We need a small printer to sell alongside our home computers, for students and people working from home who print letters and listings and often carry the machine to another room or a friend's house. Make it a portable thermal printer with its own AC adaptor. It has to run from ordinary throwaway batteries that any shop sells, and from a 120 V two-blade household outlet. Plan on 50,000 a year. It lives indoors on a desk. Keep the printer within 330 mm wide, 160 mm deep and 75 mm high with the cables unplugged, and under 1.7 kg with its batteries in, so that it goes into a school bag.

It must take A4 and US letter sheets (letter is the wider, at 216 mm), both thermal paper and plain typing paper. Our software already exists and won't change. It expects 80 characters at ten to the inch, so a printed line of 203.2 mm, sent as columns of 24 dots at 180 columns to the inch, and six text lines to the inch. The printer needs the standard 36-way parallel socket (IEEE 1284-B, ribbon contacts at 2.16 mm pitch). The cable goes in the box and ends in our computers' 14-way plug.

People will use it without reading anything. They should be able to wind the paper by hand, free a crooked sheet and straighten it, and tear long thermal paper off at the printer. Changing the batteries or anything else that runs out must not need a tool. Which parts we make and which we buy is up to you.

**Design reasoning**

The software fixes the print before I draw anything. A line is 203.2 mm long, columns stand 25.4/180 = 0.1411 mm apart, and a text line is 4.233 mm high. Twenty-four dots at that pitch make a column 3.4 mm high. Thermal paper needs only heat. Plain paper needs ink as well, so a thermal ribbon must run between the dots and the sheet.

A fixed head as wide as the line would have 1,440 dots and need a ribbon as wide as the sheet. A travelling head with one column of 24 dots needs only a small cassette, here 48.5 × 40 × 8.5 mm, which rides with it. At 76 Ω a dot and 6.9 V, a full column draws 24 × 6.9²/76 = 15 W, but only for about a millisecond, which a reservoir capacitor can supply. I take the travelling head.

**Cells under the paper**

Printing text takes about 1 A by my estimate, so I want the largest common round cell. Four D cells give 6 V. In one row they are 4 × 61.5 = 246 mm long, which suits a body that must be wide for the paper anyway. Two rows of two would add another 34 mm of depth: 166 mm, over the limit. Stacked two high they take 68.4 mm, and feet, floor and roof leave 0.6 mm of the 75 for a paper inlet above them. So the row lies along the back, and the sheet slides in over it, down a 45° ramp, under the feed rollers and up between head and platen. The paper's centre line stands 11.5 mm left of the middle, which leaves the right end for keys, gears and motor.

The mass limit settles the housing. A shell of this size in 1 mm steel weighs about 1.0 kg; in 2 mm ABS it weighs 0.28 kg. Inside, steel holds the axes: one folded 1 mm frame carries the guide rod, platen, feed shaft, motor and pulleys, so that their distances come from one set of dies.

**One motor for head and paper**

A second motor for the paper would add 76 g and need its own drivers. An electromagnetic clutch weighs 15 g, and paper only has to move while the head returns. A 35 mm stepper, taken in steps of 3.75°, drives a 52-tooth gear through a 14-tooth pinion. That gear always turns a 37-tooth wire drum, and turns the feed shaft as well when the clutch has current.

The drum's effective diameter is 11.4 mm, so one step moves the head π × 11.4 × 3.75/360 × 14/37 = 0.1412 mm. A toothed belt would limit me to whole teeth: with these gears, 18 teeth of 2 mm would make the line 1 mm too long. The 0.4 mm wire runs round a pulley at the left and two at the right, and a spring in the carriage keeps it taut.

The feed rollers are 12 mm across. Forty steps turn them 40.4°, which is 4.23 mm of paper, one line. The head, lifted, moves 5.6 mm to the left meanwhile, as part of its return. Three acetal rollers press the sheet against the rubber ones. Their 3 mm shaft is pushed 61 mm either side of the middle, where it bends just enough to give each roller about a third of the load.

**Pressing the head on, and letting go**

The carriage slides on a 5 mm rod and leans on a plate that rocks about the same rod. Two springs of about 1.6 N push the plate up, 12.7 mm in front of the rod. At the dots, 19.9 mm above it, that gives 2 × 1.6 × 12.7/19.9 = 2.0 N, less a little for the carriage's weight. The platen is rigid, so a soft rubber strip 1.5 mm thick evens out the pressure.

The head must lift for each return, or it smears and wastes ribbon. A cam worked by the carriage at the end of its run would need travel that I don't have: only 4.3 mm is left over. A latching solenoid lifts it instead and holds it without current. The springs resist with 2 × 1.6 × 12.7/17.1 = 2.4 N at its plunger, and it is rated 3.6 N at 2 mm, but must start pushing at 2.6 mm.

With the head down, a gear on the carriage rolls along a fixed rack and winds the ribbon. The take-up bobbin turns once in 31.4 mm of travel, while the bare 11 mm hub would take up 34.6 mm, so a felt clutch slips from the start and keeps the ribbon tight.

By hand, a thumbwheel at the left turns the feed shaft. A lever at the right lifts the head in the first half of its swing and opens the pinch rollers in the second.

**Power**

Cells fall from 6 V to 4.5 V, and a dot's heat would fall to (4.5/6)² = 56 %. A step-up converter is therefore to feed the head at 6.9 V; the boards are still drawn bare, without it. The adaptor gives 6 V at 1.2 A from a 12 VA transformer. Its outlet has no earth, so the case is closed, in flame-retardant ABS, with its screws at the bottom of 45 mm wells.

**Making and assembling 50,000 a year**

That number pays for moulds and progressive dies. Cases, lids and keys are moulded ABS with drafted walls. Small gears are acetal where they run against PA6, and the reverse; only the carriage's two like ribbon gears run PA6 on PA6. The paper guide is glass-filled PBT with the ribbon's rack moulded in. The frame asks for bend radii of one thickness and holes clear of the folds. The platen has one section all along, so it is sawn from extruded aluminium with its screw ports in the profile. Shafts are turned, springs coiled, contacts stamped. Motor, clutch, solenoid, head, cassette, transformer, sockets and cables are bought.

The main board and battery case go into the lower case first. The mechanism is built on its frame on the bench, from solenoid and pinch rollers up to carriage and wire. It is plugged in, lowered and held by five screws. The upper case, with keys and power slide, hooks into the frame in front and takes two screws under the rear lid. Lids, cassette, cells and cap follow.

**Against the brief**

- Size: met. 295 mm wide, 132 mm deep (141 mm with the data socket's wire latches swung out), 67.6 mm high over the power slide.
- Mass: about 1.1 kg by the parts list, with bare boards; 1.5 kg with zinc-carbon cells, but close to the limit with alkaline ones: at some 140 g each they make 1.66 kg, which leaves 40 g for the boards' components. If these come to more, the frame must be lightened; to be weighed.
- Letter paper: met; the path is 220.6 mm wide at its narrowest. A4 passes too, but can lie 5.3 mm off centre with margins of 3.4 mm, so a line could run 1.9 mm off the sheet; the inlet needs an edge guide for A4.
- Line of 203.2 mm: met. Travel is 207.5 mm, with 1.9 mm spare at the left and 2.4 mm at the right. That leaves at most 30 steps for both speed ramps, which the firmware must respect. The scale on top has the line's own length, with a mark every ten characters; one of 219 mm would run 7.9 mm past the line at each end.
- 180 columns to the inch: met by the sizes. Each 0.05 mm on the drum shifts the line's end by 0.9 mm, so first mouldings must be measured.
- Six lines to the inch: met by the sizes; the rubber's true diameter is to be tested.
- Thermal and plain paper: provided for; print quality is to be tested. A cassette holds 70 m, only some 340 full lines.
- Batteries and 120 V: to be tested. Whether text stays within the adaptor's 1.2 A isn't shown: the motor alone averages 1.5 × 6/10 = 0.9 A in half steps, and the clutch adds 0.75 A at each feed, so the average over a line must be worked out. Solid black takes well over 1.2 A, so the voltage sags and long dark jobs need pauses. The firmware makes them: it counts the dots of each line and waits, with the head lifted, until the average current is back within 1.2 A. The head has no heat sink, and its heating is still to be measured. It could burn a finger that reaches for the cassette, so a thermistor sits on its bracket, behind the dots. At 45 °C the firmware pauses too. At 55 °C, or if the thermistor's circuit breaks, a comparator on the main board, not in the model yet, is to cut the head's supply without the firmware; bare metal that warm can be touched for a few seconds. How much hotter the dots are than the bracket, and whether text alone brings on pauses, is to be tested.
- Sockets and cable: met with standard bought parts: a 36-way socket at 2.16 mm, and a cable with the 14-way plug.
- Winding and freeing the sheet: provided for, but the cradle twists, and I expect the left pinch roller to open only 0.3 mm; to be tested.
- Tearing: a bevelled edge is provided; to be tested.
- No tools: met. The battery cap takes a quarter turn, and front lid and cassette pull off.
- 50,000 a year: every made part has a tooled or automatic process; output rates are to be confirmed.

The weakest spot is the solenoid at the start of its stroke. If its force falls with the square of the gap, it has 3.6 × (2/2.6)² = 2.1 N where it meets the plate, less than the head springs' 2.4 N. It must give way to a stronger type before release.

design.py (build123d, millimetres) builds the pieces and their assembly, and ends with product, the parts list, where each made piece names the folder of its shop programs. Part 1 of 3:

FILE: design.py
"""Portable 24-dot thermal printer with its AC adaptor and data cable."""

from functools import cache
from math import acos, atan2, cos, degrees, pi, radians, sin, tan

from build123d import *


CUT = Mode.SUBTRACT
WALL, DRAFT = 2, 1
GAP = 0.3  # round lids and keys

# Case
WIDTH, DEPTH, CORNER, EDGE = 295, 132, 4, 3
BOTTOM, STEP, SEAM, TOP = 2, 8, 40, 66
GROOVE, LIP = 0.6, 2  # the seam's shadow line, and the lip behind it
PLINTH = (286, 123)
UPPER_DRAFT, LOWER_DRAFT = 3, 4.5
FLOOR, CEILING = BOTTOM + WALL, TOP - WALL
FEET = [(x, y) for x in (-128, 128) for y in (-48, 48)]
MID, OPENING = -11.5, 117  # the paper's centre line, and half the opening for the lids
LEDGE, CATCH_Z, CATCH_Y, STRIP_CATCH_Y = 2.5, 57.2, 54, -29
FRONT_SILL, REAR_SILL = 54, 60.5
FRONT_LID_Y, STRIP_Y, SLOPE_Y, MIDDLE_LID_Y, REAR_LID_Y = -46, -23, 24, 46, 49.5
WELL, WELL_Y, SHELF_Y, WELL_FLOOR = 11.5, -21, -14.5, 56  # finger wells beside the middle lid
LID_FRONT, LID_THICK, LID_NOSE, LID_NOTCH_Y = (-10.5, 57.9), 3.6, 113, 14
LID_REACH, LID_OPEN = 4, 90  # from the nose back to the pivot; open, the lid stands just past centre, behind the rising sheet
LID_ARM, LID_SLIT, LID_ROOT_Y, LID_HOLE = 2.2, 1.4, 12, 2.6
DEFLECTORS, DEFLECTOR = [MID + k * 35 for k in range(-3, 4)], [(33, CEILING), (19, 58.6), (13, 54.2), (7.5, 47.6), (6.5, 47.6), (4.5, 59.5), (24, CEILING)]
RIBS, RIB_PITCH = 9, 3.6
LINE, TICKS = 203.2, 8  # the printed line, marked every ten characters
HOOKS = (-80, 60)
CASE_SCREWS = [(MID + s * 100, 58.3) for s in (-1, 1)]
KEY_X, KEY_Y, KEY_PITCH, KEY = 133, -34, 15, (11, 12)
KEYS = [(KEY_X, KEY_Y + k * KEY_PITCH) for k in (-1, 0, 1)]
SURROUND, SURROUND_Y = (18, 51), -32
POWER, POWER_TRAVEL = (132, 54), 4
LAMPS = [(119.5, 54), (KEY_X, -9.6)]

# Boards
BOARD, PILOT, SMALL_PILOT = 1.6, 2.1, 1.75  # pilot holes of the 2.6 and 2.2 mm screws
MAIN_Z, KEY_BOARD_Z = 8.4, 51.9
MAIN_TOP, KEY_BOARD_TOP = MAIN_Z + BOARD, KEY_BOARD_Z + BOARD
MAIN_X, MAIN_Y = (-140, 72), (-57, 58.5)
MAIN_SCREWS = [(-114, -52), (-119, 52), (66, 52), (66, -52), (-24, -52)]
KEY_SCREWS = [(119, -50), (KEY_X, 0), (KEY_X, 44)]
DATA_X, DC_X, SOCKET_Y, DATA_Z, DC_Z = -74, -130, 61, 17.6, 16.5
DATA_HOLES, DATA_FOOT, DATA_WINDOW, BAILS = [(s * 59.74 / 2, -11) for s in (-1, 1)], 2, 74, (-32, 32)  # IEEE 1284-B
DATA_SCREWS = [(DATA_X + x, SOCKET_Y + y) for x, y in DATA_HOLES]
DC_PIN_Y = SOCKET_Y - 13.7  # the centre pin's tab
DENSITY, DENSITY_Z = (-134, -40), 13.2
TACT_HEIGHT = 7
PORTS = {"motor": (66, -2), "solenoid": (66, -26), "clutch": (66, 14), "keys": (66, 32), "plus": (-134, 10), "minus": (58, 44), "home": (-128, -12), "sensor": (-44, 10), "head": (-30, -27)}
KEY_PORT = (KEY_X, 30)
FLEX_Y, FLEX, FLEX_SLOT, FLEX_SLOT_SIZE = -39, 9, (-12, -35.5), (30, 5)  # the head's flexible circuit rolls on the guide plate; its wide end passes the slot

# Battery bay for four IEC R20 (D) cells
CELL_D, CELL_LENGTH, CELL_Y, CELL_X = 34.2, 61.5, 42, -140.7
CAP_D, CAP_LUG, CAP_LUG_WIDTH, CAP_FACE, CAP_FLANGE, CAP_PUSH = 35.6, 20.5, 5.6, -147.4, (42, 1.4), 0.5
CAP_SEAT = ((-WIDTH, -143.75), (CELL_Y - 22, DEPTH))  # upright land in the drafted wall, for the cap's lugs
CONTACT_T, CONTACT_Z, CONTACT_REACH, CONTACT_CLICK = 0.3, 22, 9, 0.9
CONTACT = (CELL_X + CONTACT_REACH - 0.1, 21.3)
CELL_END, CELL_SPRING = CELL_X + 4 * CELL_LENGTH, 10  # the spring follows the shortest cells, 8 mm less in all
TROUGH_END, BAY_END, BAY_WALL, BAY_FRONT = 107, CELL_END + CELL_SPRING + 0.5, 2.5, CELL_Y - 8
BAY_BORE, BAY_POSTS, BAY_POST_TOP = CELL_D + 0.6, [(-117, CELL_Y), (88, CELL_Y)], 14
FINGERS, FINGER, FINGER_GAP = [-96 + 56 * k for k in range(4)], 10, 22.4  # a pair reaches over each cell

# Mechanism. Places of axes along x are (y, z).
SHEET, BASE = 1, 22
LEFT_WALL, RIGHT_WALL, MOTOR_WALL, WALL_TOP = -125, 102, 126, 60  # inner faces
FLANGE_Y, REAR_Y = -59.3, 22
POSTS = [(-108, 14), (50, 14), (-108, -42), (82, -42), (118, 18)]  # the first two carry the battery case too
MODULE, PINION, FEED_GEAR, DRUM_GEAR, GEAR_X, GEAR_FACE = 0.5, 14, 52, 37, 119.5, 4
HAND_MODULE, HAND_GEAR, THUMBWHEEL, HAND_FACE, THUMB_FACE, HAND_X = 0.8, 18, 30, 3.5, 5, -135
MESH = 0.1  # added to each centre distance
DRUM_SHIFT = 0.3  # of its teeth, since the wire draws the drum away from the feed gear
MOTOR_ANGLE, DRUM_ANGLE, THUMB_ANGLE, NOSE_ANGLE = -20, 198, 43, 165
SHAFT, THIN_SHAFT, FLAT = 5, 3, 0.5
ROLLER, PINCH_ROLLER, PINCH_LENGTH, PAPER, PAPER_GAP = 12, 9, 12, 220.6, 0.7
ROLLERS = [MID + k * 80 for k in (-1, 0, 1)]
FEED, CRADLE = (-8, 37), (17, 27.5)
BEARINGS, BEARING_FLAT = (13, 8), 0.4  # the rollers pass through the left one's seat
FEED_ENDS, ROD_ENDS, CRADLE_ENDS, PINCH_ENDS = (-137.2, 125.5), (-134, 133), (-128.5, 105.5), (-124.8, 109.2)
FEED_CLIPS, ROD_CLIPS, CRADLE_CLIPS, PINCH_CLIPS = (HAND_X - 0.7, LEFT_WALL + 0.2, 123.7), (-132.15, 131.1), (-126.8, 103.2), (99.95,)
FEED_FLATS = (-127.2, 109)
RINGS = {SHAFT: (4, 9, 0.7), THIN_SHAFT: (2.3, 6, 0.6)}  # DIN 6799: groove, outside, thickness
PLATE_TOP = 34.5  # of guide plate and cradle
GUIDE_X, GUIDE_Y = (-129, 106.5), (-48, -36)
HEAD_SPRINGS = [(-121, -42), (98, -42)]
PINCH_SPRINGS = [(MID + s * 50, 9) for s in (-1, 1)]
TONGUES, PINCH_FLOAT = [MID + s * 61 for s in (-1, 1)], 0.25  # pushed here, the pinch shaft loads its three rollers alike
CUPS, GUIDE_PEGS = [(MID + s * 40, -1.5) for s in (-1, 1)], [(MID - 100, -1.5), (MID + 67, -1.5)]
SENSOR = (MID - 20, 14)
PLATEN_Y, PRINT_Z, PLATEN_RUBBER = -14, 50, 1.5
PLATEN_SCREWS = [(-8, PRINT_Z), (-1.5, PRINT_Z)]
LEVER_X, LEVER_REST, LEVER_SWING, PEG_R, PEG_ANGLE, PEG = 106, 98, 52, 12.5, 26, 5
HEAD_LIFT, NIP_OPEN, NOSE_D = 7.2, 1.8, 4  # half the lever's swing lifts the head by this angle; the rest opens the nip
CLUTCH_X = 109.5
SOLENOID, SOLENOID_FRAME, PLUNGER_STROKE, TAIL_Y = (107, -45.5), (19, 26, 16), 3, -31
SOLENOID_Z = BASE - SHEET - SOLENOID_FRAME[2] / 2
PLUNGER_RECESS = (9, 0.7)  # width and depth, in the case's step
HOME = (-109.05, -17.9)
DRUM_D, WIRE, WIRE_Y, WIRE_X = 11.4, 0.4, -53.6, 126.7  # effective diameter of drum and pulleys
WIRE_PITCH, DRUM_TURNS = 0.5, 12
PULLEY_LENGTH, LEFT_PULLEY_X = 8, -137
CARRIAGE, DECK_TOP, TRAY_Z, TRAY_TOP, CASSETTE_TOP = 14, 36.6, 43.4, 45, 53.5
RACK_Y, RACK_Z, WINDER, BOBBIN_GEAR, IDLER_ANGLE, BOBBIN_ANGLE = -17.5, 40, 30, 20, 265, 197
WINDER_BEVEL, RACK_BEVEL = 0.08, 0.15  # their tips slope to one side, so that teeth which meet tip on tip slide into mesh
CASSETTE_X, CASSETTE_Y, CASSETTE_PEGS = (-27, 21.5), (-57.5, -17.5), [(-22, -24), (17, -24)]  # two spools of 25.5 mm hold 70 m of 6 um ribbon
TRAY_SCREW, TRAY_HOOK_Y = (-11.2, -25), -35
SPRINGS = {  # wire, outside, fitted length
    "Pinch spring": (0.5, 4.9, PLATE_TOP - SHEET - BASE), "Head spring": (0.4, 4.6, PLATE_TOP - SHEET - BASE), "Wire spring": (0.5, 3.5, 11), "Bobbin spring": (0.3, 5.4, 4),
    "Brake spring": (0.5, 6.6, 3.5), "Battery spring": (0.8, 10, CELL_SPRING)}

# Adaptor
ADAPTOR_AT, ADAPTOR, ADAPTOR_TOP, ADAPTOR_WALL = (-272, 52), (66, 104), 63, 2.8
BAND, CORD_Z = (20, 24), 20
ADAPTOR_SCREWS = [(x, y) for x in (-21, 21) for y in (-30, 2)]
CORE, CORE_Y, CORE_Z, POST_TOP = (48, 22, 40), -14, 7, 47  # EI 48 stack
PAD = 3
RECTIFIER, RECTIFIER_Y, RECTIFIER_Z = (52, 34), 29, 9.2
RECTIFIER_SCREWS = [(-21.5, 16.5), (21.5, 41.5)]
RECTIFIER_PORTS = {"in": (-13, 14.5), "out": (4, 43)}
PANEL, NAMEPLATE, PANEL_Y = (45, 40), (28, 24), -4
HANK = (-331, -52)  # middle of the bundled mains cord


def polar(centre, r, angle):
    return (centre[0] + r * cos(radians(angle)), centre[1] + r * sin(radians(angle)))


def about(middle, size):
    return (middle - size / 2, middle + size / 2)


MOTOR = polar(FEED, MODULE * (PINION + FEED_GEAR) / 2 + MESH, MOTOR_ANGLE)
ROD = polar(FEED, MODULE * (DRUM_GEAR + FEED_GEAR) / 2 + MESH, DRUM_ANGLE)
THUMB = polar(FEED, HAND_MODULE * (HAND_GEAR + THUMBWHEEL) / 2 + MESH, THUMB_ANGLE)
NOSE = polar(FEED, 10.2, NOSE_ANGLE)
PINCH = (FEED[0], FEED[1] - (ROLLER + PINCH_ROLLER) / 2 + 0.1)  # 0.1 into the rubber
MOTOR_SCREWS = [(MOTOR[0] + s * 21, MOTOR[1]) for s in (-1, 1)]
HOME_SCREWS = [(HOME[0], y) for y in about(HOME[1], 6.5)]
SOLENOID_SCREWS = [(SOLENOID[0], y) for y in about(SOLENOID[1], 10)]
RIGHT_PULLEY = (WIRE_X - DRUM_D / 2, WIRE_Y + DRUM_D / 2)
PULLEY_Z = BASE + PULLEY_LENGTH
WIRE_Z = PULLEY_Z + DRUM_D / 2
WINDER_AT = (0, RACK_Y - MODULE * WINDER / 2 - MESH)
IDLER_AT = polar(WINDER_AT, MODULE * WINDER + MESH, IDLER_ANGLE)
BOBBIN_AT = polar(IDLER_AT, MODULE * (WINDER + BOBBIN_GEAR) / 2 + MESH, BOBBIN_ANGLE)
TRAVEL = (GUIDE_X[0] + CARRIAGE - MID, GUIDE_X[1] - CARRIAGE - MID)
PER_DEGREE = pi * DRUM_D / 360 * PINION / DRUM_GEAR  # carriage travel for a degree of the motor
LID_SLOPE = degrees(atan2(TOP - LID_FRONT[1] - LID_THICK / 2, SLOPE_Y - LID_FRONT[0]))
LID_PIVOT = polar(LID_FRONT, LID_REACH, LID_SLOPE)


# Features

def block(x, y, z, draft=0, r=0, mode=Mode.ADD):
    """A rectangle between the pairs x and y, extruded from z[0] to z[1] and narrowing by the draft."""
    with BuildSketch() as sketch:
        Rectangle(abs(x[1] - x[0]), abs(y[1] - y[0]))
        if r:
            fillet(sketch.vertices(), r)
    root = Plane((sum(x) / 2, sum(y) / 2, z[0]), (1, 0, 0), (0, 0, z[1] - z[0]))
    add(root * Solid.extrude_taper(sketch.face(), (0, 0, abs(z[1] - z[0])), draft) if draft else root * Solid.extrude(sketch.face(), (0, 0, abs(z[1] - z[0]))), mode=mode)


def pegs(places, d, span, draft=0, mode=Mode.ADD, plane=Plane.XY):
    """Bosses or holes along the plane's normal, d across at span[0] and narrowing towards span[1]."""
    length = abs(span[1] - span[0])
    for u, v in places:
        root = Plane(plane.from_local_coords((u, v, span[0])), plane.x_dir, plane.z_dir * (span[1] - span[0]))
        add(Solid.make_cone(d / 2, d / 2 - length * tan(radians(draft)), length, root) if draft else Solid.make_cylinder(d / 2, length, root), mode=mode)


def profile(points, span, r=0, mode=Mode.ADD, plane=Plane.YZ):
    """A polygon extruded along the plane's normal."""
    with BuildSketch(plane.offset(span[0])) as sketch:
        Polygon(*points, align=None)
        if r:
            fillet(sketch.vertices(), r)
    extrude(sketch.sketch, span[1] - span[0], dir=plane.z_dir, mode=mode)


def link(a, b, width, span, mode=Mode.ADD, plane=Plane.YZ):
    """A round-ended bar or slot from a to b."""
    with BuildSketch(plane.offset(span[0])) as sketch:
        SlotCenterPoint(((a[0] + b[0]) / 2, (a[1] + b[1]) / 2), b, width)
    extrude(sketch.sketch, span[1] - span[0], dir=plane.z_dir, mode=mode)


def turned(points, mode=Mode.ADD):
    """An outline of (radius, z) revolved about z."""
    with BuildSketch(Plane.XZ) as sketch:
        Polygon(*points, align=None)
    revolve(sketch.sketch, Axis.Z, mode=mode)


def flatted(d, flat, span, mode=Mode.ADD, plane=Plane.XY, at=(0, 0)):
    """A round with a flat on its upper side."""
    with BuildSketch(plane.offset(span[0])) as sketch, Locations(at):
        Circle(d / 2)
        with Locations((0, d - flat)):
            Rectangle(d, d, mode=CUT)
    extrude(sketch.sketch, span[1] - span[0], mode=mode)


def fold(plane, centre, quarter, span):
    """A right-angle bend in the sheet; quarter points from its centre to the metal."""
    with BuildSketch(plane.offset(span[0])) as sketch, Locations(centre):
        Circle(2 * SHEET)
        Circle(SHEET, mode=CUT)
        Rectangle(2 * SHEET, 2 * SHEET, align=[Align.MIN if q > 0 else Align.MAX for q in quarter], mode=Mode.INTERSECT)
    extrude(sketch.sketch, span[1] - span[0])


def collars(places, d, back, way, plane=Plane.XY):
    """Extruded holes that stand out of the sheet's far side: tapped M2 or M3 for four pitches, or plain as spring seats."""
    pegs(places, d + SHEET, (back, back + way * (SHEET + min(d / 3, 1))), plane=plane)
    pegs(places, d, (back, back + way * 3), mode=CUT, plane=plane)


def teeth(module, count, span, shift=0, bevel=0):
    """Involute teeth of 20 degrees, thinned for backlash and shifted out by so many modules; the first points along x. A bevel lowers each tip's anticlockwise corner."""
    pitch = module * count / 2
    base, tip, root = pitch * cos(radians(20)), pitch + (1 + shift) * module, pitch - (1.25 - shift) * module
    involute = lambda r: degrees(tan(acos(min(base / r, 1))) - acos(min(base / r, 1)))
    half = lambda r: degrees((pi / 2 - 0.15 + 2 * shift * tan(radians(20))) / count) + involute(pitch) - involute(r)
    with BuildSketch(Plane.XY.offset(span[0])) as sketch:
        with BuildLine():
            for k in range(count):
                rise, fall, following = ([polar((0, 0), r, 360 * n / count + s * half(r)) for r in (root, pitch, tip - bevel * (s > 0))] for n, s in ((k, -1), (k, 1), (k + 1, -1)))
                ThreePointArc(*rise)
                Line(rise[2], fall[2])
                ThreePointArc(*fall[::-1])
                Line(fall[0], following[0])
        make_face()
    extrude(sketch.sketch, span[1] - span[0], dir=(0, 0, 1))


def meshed(turn, count, towards, other):
    """The turn of a gear of other teeth that lies in the direction towards from one at turn."""
    return towards + 180 + 180 / other - (turn - towards) * count / other


def beside(side, near, far):
    """From near to far outside the lids' opening, on the left (-1) or right (1)."""
    return (MID + side * (OPENING + near), MID + side * (OPENING + far))


# Case

def cap_recess(way):
    """The room for the battery cap's flange, below (-1) or above (1) the seam."""
    floor = CAP_FACE + CAP_FLANGE[1] + CAP_PUSH
    with BuildPart() as room:
        pegs([(CELL_Y, SEAM)], CAP_FLANGE[0] + 2 * GAP, (-WIDTH, 0), plane=Plane.YZ)
        block((-WIDTH, floor), (0, DEPTH), (SEAM, SEAM + way * CAP_FLANGE[0]), DRAFT / 2, mode=Mode.INTERSECT)
        block((-WIDTH, floor), about(CELL_Y, CAP_FLANGE[0] + 2 * GAP), (SEAM, SEAM - way * LIP))
    return room.part


def make_lower_case():
    with BuildPart() as case:
        block(about(0, WIDTH), about(0, DEPTH), (SEAM, STEP), LOWER_DRAFT, CORNER)
        block(about(0, PLINTH[0]), about(0, PLINTH[1]), (STEP, BOTTOM), LOWER_DRAFT, CORNER)
        fillet(case.edges().group_by(Axis.Z)[0], 1.5)
        block(about(0, WIDTH - WALL - 0.1), about(0, DEPTH - WALL - 0.1), (SEAM, SEAM + LIP), 0, CORNER - 0.5)
        with BuildPart(mode=CUT):
            for z, draft in (((SEAM, SEAM + LIP), 0), ((SEAM, STEP + WALL), LOWER_DRAFT)):
                block(about(0, WIDTH - 2 * WALL), about(0, DEPTH - 2 * WALL), z, draft, CORNER - 1.4)
            block(*CAP_SEAT, (STEP + WALL, SEAM + LIP), DRAFT / 2, mode=CUT)
        block(about(0, PLINTH[0] - 2 * WALL), about(0, PLINTH[1] - 2 * WALL), (STEP + WALL, FLOOR), LOWER_DRAFT, CORNER - 1, CUT)
        block(about(SOLENOID[0], PLUNGER_RECESS[0]), (-PLINTH[1] / 2, 2 * WALL - PLINTH[1] / 2), (STEP + WALL, STEP + WALL - PLUNGER_RECESS[1]), DRAFT, mode=CUT)  # frees the solenoid's plunger
        for places, top in ((POSTS[:2], BASE - SHEET - WALL), (POSTS[2:], BASE - SHEET)):  # hollow screw posts
            pegs(places, 10, (FLOOR, top), DRAFT)
            pegs(places, 6.8, (BOTTOM, BASE - SHEET - 2 * WALL), DRAFT, CUT)
        pegs(POSTS, 3.4, (BOTTOM, BASE), mode=CUT)
        pegs(BAY_POSTS, 10, (FLOOR, BAY_POST_TOP), DRAFT)  # under the cells
        pegs(BAY_POSTS, 6.8, (BOTTOM, BAY_POST_TOP - WALL), DRAFT, CUT)
        pegs(BAY_POSTS, 3, (BOTTOM, BAY_POST_TOP), mode=CUT)
        pegs(DATA_SCREWS, 6, (FLOOR, MAIN_Z), DRAFT)
        pegs(DATA_SCREWS, PILOT, (MAIN_Z, FLOOR - 0.6), mode=CUT)
        pegs(MAIN_SCREWS, 5.4, (FLOOR, MAIN_Z), DRAFT)
        pegs(MAIN_SCREWS, SMALL_PILOT, (MAIN_Z, FLOOR - 0.6), mode=CUT)
        left, rear = (-WIDTH / 2, 4 - WIDTH / 2), (PLINTH[1] / 2 - 3, DEPTH / 2)
        pegs([(CELL_Y, SEAM)], CAP_D + 0.4, left, mode=CUT, plane=Plane.YZ)  # battery door
        block(left, about(CELL_Y, CAP_D + 0.4), (SEAM, SEAM + LIP), mode=CUT)
        block(left, about(CELL_Y, 6.6), (SEAM, SEAM - CAP_LUG - GAP), DRAFT / 2, mode=CUT)
        add(cap_recess(-1), mode=CUT)
        block((left[0], left[1] + 2), about(DENSITY[1], 25), (DENSITY_Z - 1, DENSITY_Z + 7), mode=CUT)
        block(about(DATA_X, DATA_WINDOW), rear, (MAIN_TOP - 0.5, DATA_Z + 9), mode=CUT)
        block(about(DC_X, 12), rear, (MAIN_TOP - 0.5, DC_Z + 6), mode=CUT)
    return case.part


@cache
def upper_shell():
    """The skin that the upper case shares with the front and rear lids."""
    with BuildPart() as room:
        block(about(0, WIDTH - 2 * WALL), about(0, DEPTH - 2 * WALL), (SEAM + GROOVE, CEILING), UPPER_DRAFT, CORNER - 1)
        fillet(room.edges().group_by(Axis.Z)[-1], EDGE - WALL)
        block(*CAP_SEAT, (CEILING, SEAM + LIP), DRAFT / 2, mode=CUT)
    with BuildPart() as shell:
        block(about(0, WIDTH), about(0, DEPTH), (SEAM + GROOVE, TOP), UPPER_DRAFT, CORNER + 1)
        fillet(shell.edges().group_by(Axis.Z)[-1], EDGE)
        add(room.part, mode=CUT)
    return shell.part

def make_upper_case():
    inside = DEPTH / 2 - WALL - 0.7
    with BuildPart() as case:
        add(upper_shell())
        block(about(0, WIDTH - WALL + 0.2), about(0, DEPTH - WALL + 0.2), (SEAM, SEAM + LIP), 0, CORNER - 0.4, CUT)
        for y, sill in (((-DEPTH, 0), FRONT_SILL), ((0, DEPTH), REAR_SILL)):
            block(about(MID, 2 * OPENING), y, (sill, TOP + 1), -DRAFT / 2, mode=CUT)
        block(about(MID, 2 * OPENING - 10), (55, inside), (REAR_SILL - WALL, REAR_SILL))  # ledge for the screws
        pegs(CASE_SCREWS, 3, (REAR_SILL - WALL, REAR_SILL), mode=CUT)
        for s in (-1, 1):
            for y in ((-61, STRIP_Y), (REAR_LID_Y, 61)):  # the lids' ledges and catches
                block(beside(s, -LEDGE, WALL), y, (CEILING, CEILING - WALL))
            for y in (-CATCH_Y, STRIP_CATCH_Y, CATCH_Y):
                block(beside(s, -LEDGE, -0.7), about(y, 7), (CEILING - WALL, CATCH_Z), DRAFT)
            for stop in (*about(STRIP_CATCH_Y, 7.2), *about(CATCH_Y, 7.2)):  # none at the front legs, about which the lid tilts as it comes off
                block(beside(s, -LEDGE - 1.5, -LEDGE), about(stop, 1.8), (CEILING, CEILING - WALL))
            block(beside(s, 0.1, WELL + WALL), (WELL_Y - WALL, SHELF_Y), (CEILING, WALL_TOP), DRAFT)
            block(beside(s, 0.1, WELL + WALL), (SHELF_Y, SLOPE_Y + WALL), (CEILING, WELL_FLOOR - WALL), DRAFT)
            block(beside(s, -1, WELL), (WELL_Y, SLOPE_Y), (TOP, WALL_TOP + WALL), DRAFT, mode=CUT)
            block(beside(s, -1, WELL), (SHELF_Y - 0.3, SLOPE_Y), (TOP, WELL_FLOOR), DRAFT, mode=CUT)
            block(beside(s, -1, 9.3), (SHELF_Y, SLOPE_Y - 4), (WELL_FLOOR - WALL, WELL_FLOOR + 1), mode=CUT)
            block(beside(s, 3, 11), about(POWER[1], 3.5), (CEILING, TOP), r=0.8, mode=CUT)  # slots for roll holders
        for x in HOOKS:  # they snap into the frame's front flange
            tip = FLANGE_Y - SHEET - 0.2
            profile([(-inside - 0.6, 52), (-inside - 0.6, 42.5), (tip - 1.5, 26.3), (tip - 0.3, 26.3), (tip + 1, 28.3), (tip + 1, 28.9), (tip + 0.1, 28.9), (1.1 - inside, 42.5), (0.1 - inside, 52)], about(x, 8))
        block(about(KEY_X, SURROUND[0] + 0.2), about(SURROUND_Y, SURROUND[1] + 0.2), (CEILING, TOP), r=1.6, mode=CUT)
        block(about(POWER[0], 13.2 + POWER_TRAVEL + 2 * GAP), about(POWER[1], 10.2 + 2 * GAP), (CEILING, TOP), r=1.5, mode=CUT)
        pegs(LAMPS[:1], 3.2, (CEILING - 1, TOP), mode=CUT)
        pegs(KEY_SCREWS, 5.8, (CEILING, KEY_BOARD_TOP), DRAFT)
        pegs(KEY_SCREWS, PILOT, (KEY_BOARD_TOP, CEILING), mode=CUT)
        left = (-WIDTH / 2, 4 - WIDTH / 2)
        pegs([(CELL_Y, SEAM)], CAP_D + 0.4, left, mode=CUT, plane=Plane.YZ)
        block(left, about(CELL_Y, 6.6), (SEAM, SEAM + CAP_LUG + GAP), DRAFT / 2, mode=CUT)
        add(cap_recess(1), mode=CUT)
        for y, z in ((1.2 - CAP_LUG, 2.9), (-4.2, CAP_D / 2 + 0.4)):  # ribs that end the cap's turn
            block((CAP_SEAT[0][1] - 1.2, CAP_SEAT[0][1] + 2.3), about(CELL_Y + y, 2), (CEILING, SEAM + z), DRAFT / 2)
    return case.part


def snap_legs(y):
    """A tapered leg with a ramped barb at each end of a lid."""
    leg = [(0, CEILING), (0, CATCH_Z), (0.8, CATCH_Z - 0.55), (0.8, CATCH_Z - 0.8), (-0.1, CATCH_Z - 2), (-0.95, CATCH_Z - 2), (-1.1, CEILING)]
    with BuildPart() as legs:
        for s in (-1, 1):
            profile([(z, MID + s * (OPENING - LEDGE - GAP + u)) for u, z in leg], about(y, 5), plane=Plane.ZX)
        block(about(MID, WIDTH), about(y, 5), (CEILING, CATCH_Z - 2), 6, mode=Mode.INTERSECT)
    return legs.part


def snap_lid(y, sill, legs_y):
    """A length of the case's skin with a snap leg at each end."""
    with BuildPart() as lid:
        add(upper_shell())
        block(about(MID, 2 * (OPENING - GAP)), y, (sill + GAP, TOP + 1), mode=Mode.INTERSECT)
        add(snap_legs(legs_y))
    return lid.part


def make_rear_lid():
    return snap_lid((REAR_LID_Y, DEPTH), REAR_SILL, CATCH_Y)


def make_front_lid():
    with BuildPart() as lid:
        add(snap_lid((-DEPTH, FRONT_LID_Y), FRONT_SILL, -CATCH_Y))
        block(about(MID, 2 * (OPENING - LEDGE - WALL)), (FRONT_LID_Y - 2, FRONT_LID_Y + 5), (CEILING - 1.5, CEILING))  # lap under the strip
    return lid.part


def make_scale_strip():
    line_y = STRIP_Y - 5.5
    with BuildPart() as strip:  # the rear edge is bevelled to tear paper
        profile([(FRONT_LID_Y, CEILING), (STRIP_Y - 2, CEILING), (STRIP_Y, TOP - 0.5), (STRIP_Y, TOP), (FRONT_LID_Y, TOP)], about(MID, 2 * (OPENING - GAP)))
        add(snap_legs(STRIP_CATCH_Y))  # they hold the edge down while paper is torn
        block(about(MID, LINE), about(line_y, 0.8), (TOP - 0.3, TOP), mode=CUT)
        for k in range(TICKS + 1):
            block(about(MID + LINE * (k / TICKS - 0.5), 0.8), (line_y - (3 if k % 4 else 6.5), line_y + 0.4), (TOP - 0.3, TOP), mode=CUT)
    return strip.part


def make_middle_lid():
    y, z = LID_FRONT
    slope = Plane((MID, y, z), (1, 0, 0), (0, -sin(radians(LID_SLOPE)), cos(radians(LID_SLOPE))))
    arm = LID_NOSE - LID_ARM
    with BuildPart() as lid:
        for x in DEFLECTORS:  # ribs that turn the sheet down the paper guide's ramp
            block(about(x, 1.4), (0, MIDDLE_LID_Y), (CEILING, PRINT_Z - 4), DRAFT / 2)
        profile(DEFLECTOR, about(MID, WIDTH), mode=Mode.INTERSECT)
        top, under = (polar(LID_FRONT, LID_THICK / 2, LID_SLOPE + a) for a in (90, -90))
        profile([under, (SLOPE_Y + 5, CEILING), (MIDDLE_LID_Y, CEILING), (MIDDLE_LID_Y, TOP), (SLOPE_Y, TOP), top], about(MID, 2 * (OPENING - GAP)))
        pegs([LID_FRONT], LID_THICK, about(MID, 2 * arm), plane=Plane.YZ)
        with BuildSketch(Plane(slope.origin, slope.y_dir, slope.x_dir)):
            with Locations(*[((k + 1) * RIB_PITCH, LID_THICK / 2 + 0.4) for k in range(RIBS)]):
                Trapezoid(2.6, 1.6, 68, rotation=180, align=(Align.CENTER, Align.MIN))
        extrude(amount=OPENING, both=True, mode=CUT)
        for s in (-1, 1):  # a springy arm at each end seats a cone in the frame's wall, and lets go at a pull of some 10 N
            for x, end in (((LID_NOSE, OPENING), LID_NOTCH_Y), ((arm - LID_SLIT, arm), LID_ROOT_Y), ((arm - LID_SLIT, OPENING), LID_PIVOT[0] + 0.5)):
                block([MID + s * u for u in x], (y - 5, end), (50, TOP), mode=CUT)
            pegs([LID_PIVOT], LID_THICK - 0.1, (MID + s * arm, MID + s * LID_NOSE), plane=Plane.YZ)
            pegs([LID_PIVOT], LID_THICK - 0.1, (MID + s * LID_NOSE, MID + s * (LID_NOSE + 1.45)), 45, plane=Plane.YZ)
        for x in (LEFT_WALL - SHEET / 2, RIGHT_WALL + SHEET / 2):  # it rests on the walls
            block(about(x, 1.6), (17, 21), (CEILING - 1.2, WALL_TOP))
        for k in range(3):  # finger grip
            block(beside(1, -8, -2), about(MIDDLE_LID_Y - 4 - 3 * k, 1.5), (TOP - 0.5, TOP), mode=CUT)
    return lid.part


def make_key_surround():
    with BuildPart() as surround:
        block(about(KEY_X, SURROUND[0]), about(SURROUND_Y, SURROUND[1]), (CEILING, TOP), r=1.5)
        block(about(KEY_X, SURROUND[0] + 2.4), about(SURROUND_Y, SURROUND[1] + 2.4), (CEILING - 1, CEILING), r=2)
        for x, y in KEYS:
            block(about(x, KEY[0] + 2 * GAP), about(y, KEY[1] + 2 * GAP), (CEILING - 1, TOP), r=1.4, mode=CUT)
        pegs(LAMPS[1:], 3.2, (CEILING - 1, TOP), mode=CUT)
    return surround.part


def make_key():
    with BuildPart() as key:  # z = 0 is the top of the switch's button
        block(about(0, KEY[0]), about(0, KEY[1]), (2, 6.3), DRAFT, 1.2)
        fillet(key.edges().group_by(Axis.Z)[-1], 0.5)
        block(about(0, KEY[0] + 2), about(0, KEY[1] + 2), (1, 2), r=1.5)  # captive under the surround
        block(about(0, KEY[0] - 2.4), about(0, KEY[1] - 2.4), (1, 5), DRAFT, mode=CUT)
        pegs([(0, 0)], 5.8, (5, -2.5), DRAFT)
        pegs([(0, 0)], 3.44, (-2.5, 0), mode=CUT)
        pegs([(0, 0)], 2.6, (0, 5), DRAFT, CUT)
    return key.part


def make_power_slide():
    with BuildPart() as slide:  # z = 0 is the top of the switch's lever
        block(about(0, 13.2), about(0, 10.2), (-2, 1.6), 4, 2)
        block(about(0, 17), about(0, 12.6), (-3, -2), r=1.5)  # captive under the case
        block(about(0, 3.94), about(0, 2.94), (0, -3), mode=CUT)
        for s in (-1, 1):
            block((s * 3.2, s * 5.2), about(0, 7), (-3, 0), DRAFT, mode=CUT)
        for x in (-3, 0, 3):
            block(about(x, 1.4), about(0, 7.5), (1.6, 2.1), 10)
    return slide.part


def make_density_wheel():
    with BuildPart() as wheel:
        pegs([(0, 0)], 25, (0, 3))
        pegs([polar((0, 0), 12.8, 12 * k) for k in range(30)], 1.6, (0, 3), mode=CUT)
        pegs([(0, 0)], 20, (3, 1.5), mode=CUT)
        pegs([(0, 0)], 7, (1.5, 3))
        flatted(4.1, FLAT, (0, 1.8), CUT)
        pegs([(0, 0)], 2.2, (0, 3), mode=CUT)
    return wheel.part


# Battery bay

def finger_windows(top, mode=Mode.ADD):
    """The mould rises through the trough under each finger."""
    for x in FINGERS:
        for s in (-1, 1):
            for reach, z in ((0.3, top), (3, SEAM - 5)):
                block(about(x, FINGER + 1), (CELL_Y + s * (FINGER_GAP / 2 - 0.5), CELL_Y + s * (BAY_BORE / 2 + reach)), (BASE - 2, z), DRAFT / 2, mode=mode)


def make_battery_case():
    bore, wall, x, axis = BAY_BORE, 1.5, (-138, BAY_END + BAY_WALL), [(CELL_Y, SEAM)]
    front, rear, top = CELL_Y - bore / 2, CELL_Y + bore / 2, REAR_SILL - WALL
    with BuildPart() as case:
        pegs(axis, bore + 2 * wall, x, plane=Plane.YZ)
        for px, py in POSTS[:2]:  # brackets between the posts and the frame
            block(about(px, 11.4), (py - 5.5, front + 0.8), (SEAM, BASE - SHEET - WALL), DRAFT / 2)
            block(about(px, 14), (0, REAR_Y + 0.6), (SEAM, BASE - SHEET), DRAFT / 2, mode=CUT)
        pegs(POSTS[:2], 3.4, (0, BASE), mode=CUT)
        block(about(CONTACT[0], 7.2), (CONTACT[1] - 3.3, front + 5.5), (CONTACT_Z + 9, CONTACT_Z - WALL), DRAFT / 2)
        block((x[0] - 1, LEFT_WALL - 2), (0, front + 3), (SEAM, CONTACT_Z), DRAFT / 2, mode=CUT)
        pegs([CONTACT], 5.8, (CONTACT_Z - WALL, CONTACT_Z - 6.5), DRAFT)
        pegs([CONTACT], PILOT + 0.1, (CONTACT_Z - 6.5, CONTACT_Z), DRAFT, CUT)
        pegs(axis, bore, x, mode=CUT, plane=Plane.YZ)
        for span in zip((x[0], *(u + FINGER / 2 for u in FINGERS)), (*(u - FINGER / 2 for u in FINGERS), x[1])):
            block(span, (0, DEPTH), (SEAM, TOP), -DRAFT, mode=CUT)
        block(x, about(CELL_Y, FINGER_GAP), (SEAM, TOP), mode=CUT)
        finger_windows(SEAM, CUT)
        pegs(BAY_POSTS, 6, (SEAM - bore / 2 - 0.3, BAY_POST_TOP), DRAFT)  # screwed to the lower case's floor
        pegs(BAY_POSTS, PILOT + 0.1, (BAY_POST_TOP, SEAM - bore / 2 - wall), DRAFT, CUT)
        with BuildPart(mode=Mode.ADD):  # end wall for the spring
            pegs(axis, bore + 2 * wall, (BAY_END - 1, x[1]), plane=Plane.YZ)
            block((BAY_END - 0.12, WIDTH), (0, DEPTH), (BASE - 2, SEAM + 7), DRAFT / 2, mode=Mode.INTERSECT)
        block((TROUGH_END, WIDTH), (0, BAY_FRONT), (SEAM + 7, BASE - 2), DRAFT / 2, mode=CUT)  # the frame passes here
        pegs(axis, 6, (x[1], x[1] + 6), DRAFT, plane=Plane.YZ)
        pegs(axis, PILOT, (BAY_END - 1, x[1] + 6), mode=CUT, plane=Plane.YZ)
        for px, py in CASE_SCREWS:  # towers for the upper case, each over a window
            block(about(px, 7.4), (py - 3.6, rear + 0.4), (BASE, SEAM), DRAFT / 2, mode=CUT)
            block(about(px, 14), (rear + 0.3, rear + 2.3), (SEAM - 2, top), DRAFT / 2)
            pegs([(px, py)], 6.4, (top - 6.5, top), DRAFT)
            pegs([(px, py)], PILOT, (top - 6.5, top), mode=CUT)
    return case.part


CAP_BACK, CAP_PEGS = CELL_X - CAP_FACE - 0.5, [(-9, 0), (9, 0)]


def lug_gaps(mode=Mode.ADD):
    """The mould reaches each lug through the flange."""
    for s in (-1, 1):
        block((s * (CAP_D / 2 - 0.6), s * CAP_FLANGE[0]), about(0, CAP_LUG_WIDTH + 0.6), (0, CAP_BACK - 2.6), 2 * DRAFT, mode=mode)


def make_battery_cap(staked=True):
    with BuildPart() as cap:  # a quarter turn sets the lugs behind the case's wall
        pegs([(0, 0)], CAP_FLANGE[0], (0, CAP_FLANGE[1]))  # stops a thumb's push
        pegs([(0, 0)], CAP_D, (0, CAP_BACK), DRAFT)
        lug_gaps(CUT)
        block(about(0, 2 * CAP_LUG), about(0, CAP_LUG_WIDTH), (CAP_BACK - 2.6, CAP_BACK - 0.6), r=1.5)
        pegs([(0, 0)], CAP_D - 2 * WALL, (0, CAP_BACK - WALL), DRAFT, CUT)
        block(about(0, 2.4), about(0, CAP_D - WALL), (CAP_BACK - WALL, 0), DRAFT)
        pegs(CAP_PEGS, 2, (CAP_BACK, CAP_BACK + (0.5 if staked else 2.3)))
        if staked:
            pegs(CAP_PEGS, 3, (CAP_BACK + 0.5, CAP_BACK + 1.3))
    return cap.part


def make_cap_contact():
    with BuildPart() as strip:
        block(about(0, 2 * CAP_LUG), about(0, CAP_LUG_WIDTH), (0, 0.5), r=0.8)
        pegs(CAP_PEGS, 2.1, (0, 0.5), mode=CUT)
    return strip.part


def make_spring_plate():
    return sleeve(12, 2.8, 0.5)


def make_contact():
    knee = (SEAM - CAP_LUG_WIDTH / 2 - CONTACT_CLICK - CONTACT_Z, -CONTACT_REACH - CONTACT_CLICK)
    with BuildPart() as leaf:  # the screw stands at the origin; the cap's strip clicks over the knee, and the flank beyond holds it at its stop
        with BuildSketch(Plane.ZX):
            with BuildLine():
                FilletPolyline((0, 3), (0, -4.6), knee, polar(knee, 3, 45), radius=1.5)
                offset(amount=CONTACT_T, side=Side.LEFT)
            make_face()
        extrude(amount=2.7, both=True)
        pegs([(0, 0)], 2.8, (0, 1), mode=CUT)
    return leaf.part


# Frame and paper feed

def make_frame():
    low, start = BASE - SHEET, BASE + SHEET
    ears, ear_y = (GUIDE_X[0] - SHEET - GAP, GUIDE_X[1] + SHEET + GAP), about(ROD[0], 11)
    left, right, motor = LEFT_WALL + SHEET, RIGHT_WALL + 2 * SHEET, MOTOR_WALL - SHEET
    front, back = FLANGE_Y + SHEET, MOTOR_SCREWS[1][0] + 4.5
    with BuildPart() as frame:
        profile([(-143, front), (128, front), (128, -41), (118, -41), (118, -18), (motor, -18), (motor, back), (112, back), (112, REAR_Y), (right, REAR_Y),
                 (right, -3), (right + 2, -3), (right + 2, -20), (ears[1] + 3.5, -20), (ears[1] + 3.5, ear_y[1]), (ears[1] + 2, ear_y[1]), (ears[1] + 2, ear_y[0]),
                 (ears[1] + 3.5, ear_y[0]), (ears[1] + 3.5, -37), (91, -37), (91, -20), (60, -20), (60, REAR_Y), (left, REAR_Y), (left, -17), (left + 2, -17), (left + 2, -20),
                 (ears[0] + SHEET, -20), (ears[0] + SHEET, ear_y[0]), (ears[0] + 2.5, ear_y[0]), (ears[0] + 2.5, -37), (-143, -37)], (low, BASE), plane=Plane.XY)
        for x, side, y in ((left, -1, (-17, REAR_Y)), (right, -1, (-3, REAR_Y)), (motor, 1, (-18, back)), (ears[0] + SHEET, -1, ear_y), (ears[1] + 2 * SHEET, -1, ear_y)):
            fold(Plane.ZX, (start, x), (-1, side), y)
        walls = (LEFT_WALL - SHEET, LEFT_WALL), (RIGHT_WALL, RIGHT_WALL + SHEET), (MOTOR_WALL, MOTOR_WALL + SHEET)
        top = [(REAR_Y, start), (REAR_Y, WALL_TOP), (-2, WALL_TOP), (-4, WALL_TOP + 1.5), (-9, WALL_TOP + 1.5), (-17, WALL_TOP - 6.5)]
        profile([*top, (-17, start)], walls[0])
        profile([*top, (-17, 30), (-3, 30), (-3, start)], walls[1])
        profile([(-18, start), (back, start), (back, 38), (back - 8, 46), (-10, 46), (-18, 38)], walls[2])
        for x in ((ears[0] - SHEET, ears[0]), (ears[1], ears[1] + SHEET)):
            block(x, ear_y, (start, ROD[1]))
            pegs([ROD], 11, x, plane=Plane.YZ)
            pegs([ROD], SHAFT + 0.1, x, mode=CUT, plane=Plane.YZ)
        fold(Plane.YZ, (front, start), (-1, -1), (-143, 98))
        profile([(start, -143), (35, -143), (35, -131), (32, -128), (32, 98), (start, 98)], (FLANGE_Y - SHEET, FLANGE_Y), plane=Plane.ZX)
        block((98, 100), (front, front + 1.5), (low, BASE), mode=CUT)
        for x in HOOKS:
            block(about(x, 9), about(FLANGE_Y, 2), (26, 29), mode=CUT)
        for x, d in zip(walls, BEARINGS):
            flatted(d + 0.15, BEARING_FLAT, x, CUT, Plane.YZ, FEED)
            pegs([CRADLE], THIN_SHAFT + 0.1, x, mode=CUT, plane=Plane.YZ)
            pegs(PLATEN_SCREWS, 3, x, mode=CUT, plane=Plane.YZ)
            pegs([LID_PIVOT], LID_HOLE, x, mode=CUT, plane=Plane.YZ)
        with BuildSketch(Plane.YZ.offset(RIGHT_WALL)):  # its ends stop the release lever
            SlotArc(Edge.make_three_point_arc(*[polar(FEED, PEG_R, PEG_ANGLE - k * LEVER_SWING / 2) for k in range(3)]), PEG + 0.2)
        extrude(amount=SHEET, dir=(1, 0, 0), mode=CUT)
        pegs([MOTOR], 10.1, walls[2], mode=CUT, plane=Plane.YZ)
        for x in ROLLERS[:2]:
            block(about(x, PINCH_LENGTH + 2), about(PINCH[0], 9), (low, BASE), r=1, mode=CUT)
        for x in TONGUES:  # the cradle's tongues dip in as the nip opens
            block(about(x, 8), about(PINCH[0], 8), (low, BASE), r=1, mode=CUT)
        block(about(CLUTCH_X + 0.6, 1.8), about(FEED[0], 4.3), (low, BASE), mode=CUT)
        block(*map(about, FLEX_SLOT, FLEX_SLOT_SIZE), (low, BASE), r=2, mode=CUT)
        pegs(SOLENOID_SCREWS, 2.1, (low, BASE), mode=CUT)
        pegs(GUIDE_PEGS[1:], 2.9, (low, BASE), mode=CUT)
        link(*[(x, GUIDE_PEGS[0][1]) for x in about(GUIDE_PEGS[0][0], 1)], 2.9, (low, BASE), CUT, Plane.XY)
        collars(POSTS, 3, low, 1)
        collars(HEAD_SPRINGS + PINCH_SPRINGS, 2.5, low, 1)
        collars([*CUPS, RIGHT_PULLEY], 3, BASE, -1)
        collars(HOME_SCREWS, 2, BASE, -1)
        collars([THUMB], 3, walls[0][0], 1, Plane.YZ)
        collars(MOTOR_SCREWS, 2, walls[2][1], -1, Plane.YZ)
        collars([(PULLEY_Z, LEFT_PULLEY_X)], 3, FLANGE_Y, -1, Plane.ZX)
    return frame.part

def paper_path(behind):
    """Corners of the paper's way, or of a line so far behind it: from the rear, down the ramp and under the rollers."""
    r = ROLLER / 2 + PAPER_GAP + behind
    foot = polar(FEED, r, -45)
    knee = (foot[0] + 24.3 - 0.3 * behind, foot[1] + 24.3 - 0.3 * behind)
    return [(REAR_LID_Y, knee[1] + (REAR_LID_Y - knee[0]) * tan(radians(8))), knee, foot]


def make_paper_guide():
    wall, r, x, pitch = 1.6, ROLLER / 2 + PAPER_GAP, about(MID, PAPER + 3), pi * MODULE
    lip, root = RACK_Z + 3, RACK_Y + 1.25 * MODULE
    half, depth, flank = pitch / 4 + 0.19, 2.25 * MODULE, tan(radians(20))
    face, back = paper_path(0), paper_path(wall)
    with BuildPart() as guide:
        with BuildSketch(Plane.YZ.offset(MID)):
            with BuildLine():
                for corners, radius in ((face, r), (back, r + wall)):
                    Polyline(*corners)
                    ThreePointArc(corners[-1], polar(FEED, radius, -90), polar(FEED, radius, 180))
                Polyline(polar(FEED, r, 180), (FEED[0] - r - 0.1, lip), (root, lip), (root, RACK_Z), polar(FEED, r + wall, 180))
                Line(face[0], back[0])
            make_face()
        extrude(amount=PAPER / 2 + 1.5, both=True)
        for ends in ((x[0], x[0] + 1.5), (x[1] - 1.5, x[1])):  # side cheeks
            cheek = [face[0], face[1], (face[2][0] + 6, face[2][1] + 6)]
            profile([*cheek, *[(y, z + 2.8) for y, z in cheek[::-1]]], ends)
        with BuildSketch(Plane.XY.offset(RACK_Z)):  # the rack that winds the ribbon
            with Locations((MID, root)), GridLocations(pitch, 0, 138, 1):
                Polygon(*[(s * (half - h * flank), -h) for s, h in ((-1, 0), (-1, depth), (1, depth - RACK_BEVEL), (1, 0))], align=None)
        extrude(amount=lip - RACK_Z)
        for cx in ROLLERS:
            block(about(cx, PINCH_LENGTH + 1), about(PINCH[0], 9), (BASE, FEED[1] - 3), -DRAFT / 2, mode=CUT)
        block((x[1] - 1.2, x[1] + 1), about(PINCH[0], 9), (BASE, FEED[1] - 3), -DRAFT / 2, mode=CUT)  # for the pinch shaft's ring
        with BuildPart(mode=Mode.ADD):  # cups for the screws, pegs that fix the rack's mesh, and the sensor's boss
            pegs(GUIDE_PEGS, 3.1, (FEED[1], BASE - 2), DRAFT / 2)
            pegs(CUPS, 9.6, (FEED[1] + 2, BASE), DRAFT)
            pegs([(SENSOR[0] + 8, SENSOR[1])], 6, (PRINT_Z + 2, 41), DRAFT)
            profile([*paper_path(0.4), (FEED[0], FEED[1] - r - 0.4), (FEED[0], TOP), (REAR_LID_Y, TOP)], x, mode=CUT)
            pegs([FEED], 2 * r + 0.8, x, mode=CUT, plane=Plane.YZ)
        pegs(CUPS, 6.6, (FEED[1] + 2, BASE + wall), DRAFT, CUT)
        pegs(CUPS, 3.4, (BASE, BASE + wall), mode=CUT)
        pegs([(SENSOR[0] + 8, SENSOR[1])], SMALL_PILOT, (41, PRINT_Z + 2), mode=CUT)
        block(about(SENSOR[0], 5), about(SENSOR[1], 5), (41, PRINT_Z + 4), -DRAFT / 2, mode=CUT)
    return guide.part


PLATEN_OUTLINE = [(PLATEN_Y + PLATEN_RUBBER, PRINT_Z - 4.5), (2, PRINT_Z - 4.5), (2, PRINT_Z + 5), (PLATEN_Y + PLATEN_RUBBER, PRINT_Z + 5)]


@cache
def platen_section():
    with BuildSketch() as section:  # two open screw ports; rigid, with the give in its rubber
        Polygon(*PLATEN_OUTLINE, align=None)
        fillet(section.vertices(), 0.8)
        with BuildSketch(mode=CUT), Locations(LID_PIVOT):  # the middle lid's nose swings in this channel, and stops at its rear wall
            Circle(LID_REACH + LID_THICK / 2 + GAP)
            with Locations((polar((0, 0), -LID_REACH, LID_SLOPE + LID_OPEN)[0] + LID_THICK / 2, 0)):
                Rectangle(10, 20, align=(Align.MIN, Align.CENTER), mode=CUT)
        with Locations(*PLATEN_SCREWS):
            Circle(PILOT / 2, mode=CUT)
            Rectangle(1.2, 5, align=(Align.CENTER, Align.MAX), mode=CUT)
        with Locations(*[(y, z - 2) for y, z in PLATEN_SCREWS]):
            Rectangle(3, 3, align=(Align.CENTER, Align.MAX), mode=CUT)
    return section.face()


def make_platen():
    with BuildPart() as platen:
        extrude(Plane.YZ.offset(LEFT_WALL) * platen_section(), RIGHT_WALL - LEFT_WALL, dir=(1, 0, 0))
    return platen.part


def make_platen_strip():
    with BuildPart() as strip:
        block(about(0, PAPER), about(0, 7), (0, PLATEN_RUBBER), r=0.5)
    return strip.part


def shaft(d, ends, clips, flats=None):
    """A plain shaft along z with chamfered ends, grooves for E-rings, and flats from each end."""
    groove, _, thick = RINGS[d]
    with BuildPart() as bar:
        pegs([(0, 0)], d, ends)
        chamfer(bar.edges().filter_by(GeomType.CIRCLE), 0.3)
        for z in clips:
            turned([(groove / 2, z), (d, z), (d, z + thick + 0.05), (groove / 2, z + thick + 0.05)], CUT)
        for z in zip(ends, flats or ()):
            block(about(0, d), (d / 2 - FLAT, d), z, mode=CUT)
    return bar.part


def make_feed_shaft():
    return shaft(SHAFT, FEED_ENDS, FEED_CLIPS, FEED_FLATS)


def make_guide_rod():
    return shaft(SHAFT, ROD_ENDS, ROD_CLIPS)


def make_cradle_rod():
    return shaft(THIN_SHAFT, CRADLE_ENDS, CRADLE_CLIPS)


def make_pinch_shaft():
    return shaft(THIN_SHAFT, PINCH_ENDS, PINCH_CLIPS)


def sleeve(outer, inner, length):
    with BuildPart() as tube:
        pegs([(0, 0)], outer, (0, length))
        pegs([(0, 0)], inner, (0, length), mode=CUT)
    return tube.part


def coil_spring(name):
    wire, outer, fitted = SPRINGS[name]
    return sleeve(outer, outer - 2 * wire, fitted)


def make_feed_roller():
    return sleeve(ROLLER, SHAFT - 0.2, 14)


def make_pinch_roller():
    bore, r = THIN_SHAFT / 2 + 0.1, PINCH_ROLLER / 2
    with BuildPart() as roller:  # crowned by its draft
        turned([(bore, 0), (r - 0.06, 0), (r, PINCH_LENGTH / 2), (r - 0.06, PINCH_LENGTH), (bore, PINCH_LENGTH)])
    return roller.part


def bearing(d):
    with BuildPart() as bush:  # the flat keeps it from turning in the wall
        pegs([(0, 0)], d + 2.5, (0, 1))
        flatted(d, BEARING_FLAT, (-1.2, 0))
        pegs([(0, 0)], SHAFT + 0.2, (-1.2, 1), mode=CUT)
    return bush.part


def make_left_bearing():
    return bearing(BEARINGS[0])


def make_right_bearing():
    return bearing(BEARINGS[1])


def hanger(x, y, ends):
    """A flat plate with a bend down at each end."""
    block((x[0] + SHEET, x[1] - SHEET), y, (PLATE_TOP - SHEET, PLATE_TOP))
    for face, side in zip(x, (-1, 1)):
        fold(Plane.ZX, (PLATE_TOP - 2 * SHEET, face - side * SHEET), (1, side), ends)
    return (x[0] - SHEET, x[0]), (x[1], x[1] + SHEET)


def make_cradle():
    (front, rear), start, seat = (4, 21), PLATE_TOP - 2 * SHEET, PINCH[1] - THIN_SHAFT / 2
    span = RIGHT_WALL - LEFT_WALL - 2 * (SHEET + GAP)
    flange, y = about(MID, span - 5), (front + 3.5, rear)
    with BuildPart() as cradle:  # an angle in section, stiff against its springs
        ears = hanger(about(MID, span), y, y)
        block(flange, (front + 2, y[0]), (PLATE_TOP - SHEET, PLATE_TOP))
        fold(Plane.YZ, (front + 2, start), (-1, 1), flange)
        block(flange, (front, front + SHEET), (start - 5, start))
        for x in TONGUES:  # they carry the pinch shaft; the ears only guide it
            block(about(x, 6), (front, front + SHEET), (seat + SHEET, start - 5))
            fold(Plane.YZ, (front - SHEET, seat + SHEET), (1, -1), about(x, 6))
            block(about(x, 6), (PINCH[0] - 2, front - SHEET), (seat - SHEET, seat))
        for ear, down in zip(ears, (THIN_SHAFT, PINCH_FLOAT)):  # a fork at the left; at the right an eye, by which the lever opens the nip
            profile([(y[0], start), (y[0], 30), (PINCH[0], PINCH[1] + 3), (PINCH[0], seat), (rear - 2, 24), (rear, 26), (rear, start)], ear)
            pegs([PINCH], 6, ear, plane=Plane.YZ)
            link((PINCH[0], PINCH[1] + PINCH_FLOAT), (PINCH[0], PINCH[1] - down), THIN_SHAFT + 0.1, ear, CUT)
            pegs([CRADLE], THIN_SHAFT + 0.1, ear, mode=CUT, plane=Plane.YZ)
        block(ears[0], about(PINCH[0], 7), (BASE, seat), mode=CUT)
        collars(PINCH_SPRINGS, 2.5, PLATE_TOP, -1)
    return cradle.part


def cam_lobe(r, crest, end, ramp, seat, follower):
    """A ramp up to radius r at the angle crest, and beyond it a seat in which the follower rests."""
    corner = polar((0, 0), r, crest)
    with BuildSketch() as lobe:
        Circle(r)
        Polygon((0, 0), *[polar(corner, u, crest - 90 - ramp) for u in (6, -6)], polar((0, 0), 2 * r, end), align=None, mode=Mode.INTERSECT)
        with Locations(seat):
            Circle(follower / 2, mode=CUT)
    extrude(lobe.sketch, 3, dir=(0, 0, 1))


def make_release_lever():
    grip, stop = polar((0, 0), 26.5, LEVER_REST), polar((0, 0), PEG_R, PEG_ANGLE)
    lifted = (Vector(NOSE) - Vector(ROD)).rotate(Axis.Z, HEAD_LIFT) + Vector(ROD) - Vector(FEED)
    with BuildPart() as lever:  # one cam lifts the guide plate's nose, then the other frees the pinch shaft
        pegs([(0, 0)], 15.8, (0, 3))
        cam_lobe(10.1, NOSE_ANGLE + 15, NOSE_ANGLE + 60, 60, lifted.rotate(Axis.Z, LEVER_SWING / 2), NOSE_D)
        cam_lobe(11.2, LEVER_SWING - 98, PEG_ANGLE, 45, polar((0, 0), FEED[1] - PINCH[1] + NIP_OPEN, LEVER_SWING - 90), THIN_SHAFT)
        link((0, 0), grip, 5, (0, 3), plane=Plane.XY)
        link((0, 0), polar((0, 0), 19, LEVER_REST), 7, (0, 3), plane=Plane.XY)
        link((0, 0), stop, 7, (0, 3), plane=Plane.XY)
        for r in (0, -3.2):
            pegs([polar(grip, r, LEVER_REST)], 4.2, (3, 8), DRAFT)
        pegs([stop], PEG, (0, RIGHT_WALL + 0.2 - LEVER_X), DRAFT / 2)
        pegs([stop], PEG - 3, (3, RIGHT_WALL - LEVER_X), mode=CUT)
        pegs([(0, 0)], 9, (0, -1.8))
        pegs([(0, 0)], SHAFT + 0.2, (-1.8, 3), mode=CUT)
    return lever.part


def make_hand_gear():
    with BuildPart() as gear:
        teeth(HAND_MODULE, HAND_GEAR, (0, HAND_FACE))
        flatted(SHAFT + 0.15, FLAT, (0, HAND_FACE), CUT)
        skirt = (HAND_FACE, HAND_FACE + SPRINGS["Brake spring"][2] - 0.4)  # houses the brake's spring, and keeps washer and bearing in place
        pegs([(0, 0)], 9.8, skirt, DRAFT)
        pegs([(0, 0)], 7.1, skirt[::-1], DRAFT, CUT)
    return gear.part


def make_thumbwheel():
    with BuildPart() as wheel:  # its teeth are also its grip; always in mesh
        teeth(HAND_MODULE, THUMBWHEEL, (0, THUMB_FACE))
        pegs([(0, 0)], 18.5, (THUMB_FACE, 1.8), DRAFT, CUT)
        pegs([(0, 0)], 7.6, (1.8, PULLEY_LENGTH), DRAFT)
        pegs([(0, 0)], 4.2, (0, PULLEY_LENGTH), mode=CUT)
    return wheel.part


# Carriage drive

def make_pinion():
    with BuildPart() as pinion:
        teeth(MODULE, PINION, (0, GEAR_FACE + 1))
        flatted(1.92, 0.28, (0, GEAR_FACE + 1), CUT)
    return pinion.part


CLUTCH_LUGS = [(-6.5, 0), (6.5, 0)]


def make_feed_gear():
    with BuildPart() as gear:  # idler for the drum, and input of the clutch
        teeth(MODULE, FEED_GEAR, (0, GEAR_FACE))
        turned([(5.2, 1.8), (10.7, 1.8), (10.7, GEAR_FACE), (5.2, GEAR_FACE)], CUT)
        pegs([(0, 0)], 7.2, (0, GEAR_FACE), mode=CUT)
        pegs(CLUTCH_LUGS, 2.1, (0, GEAR_FACE), mode=CUT)
    return gear.part
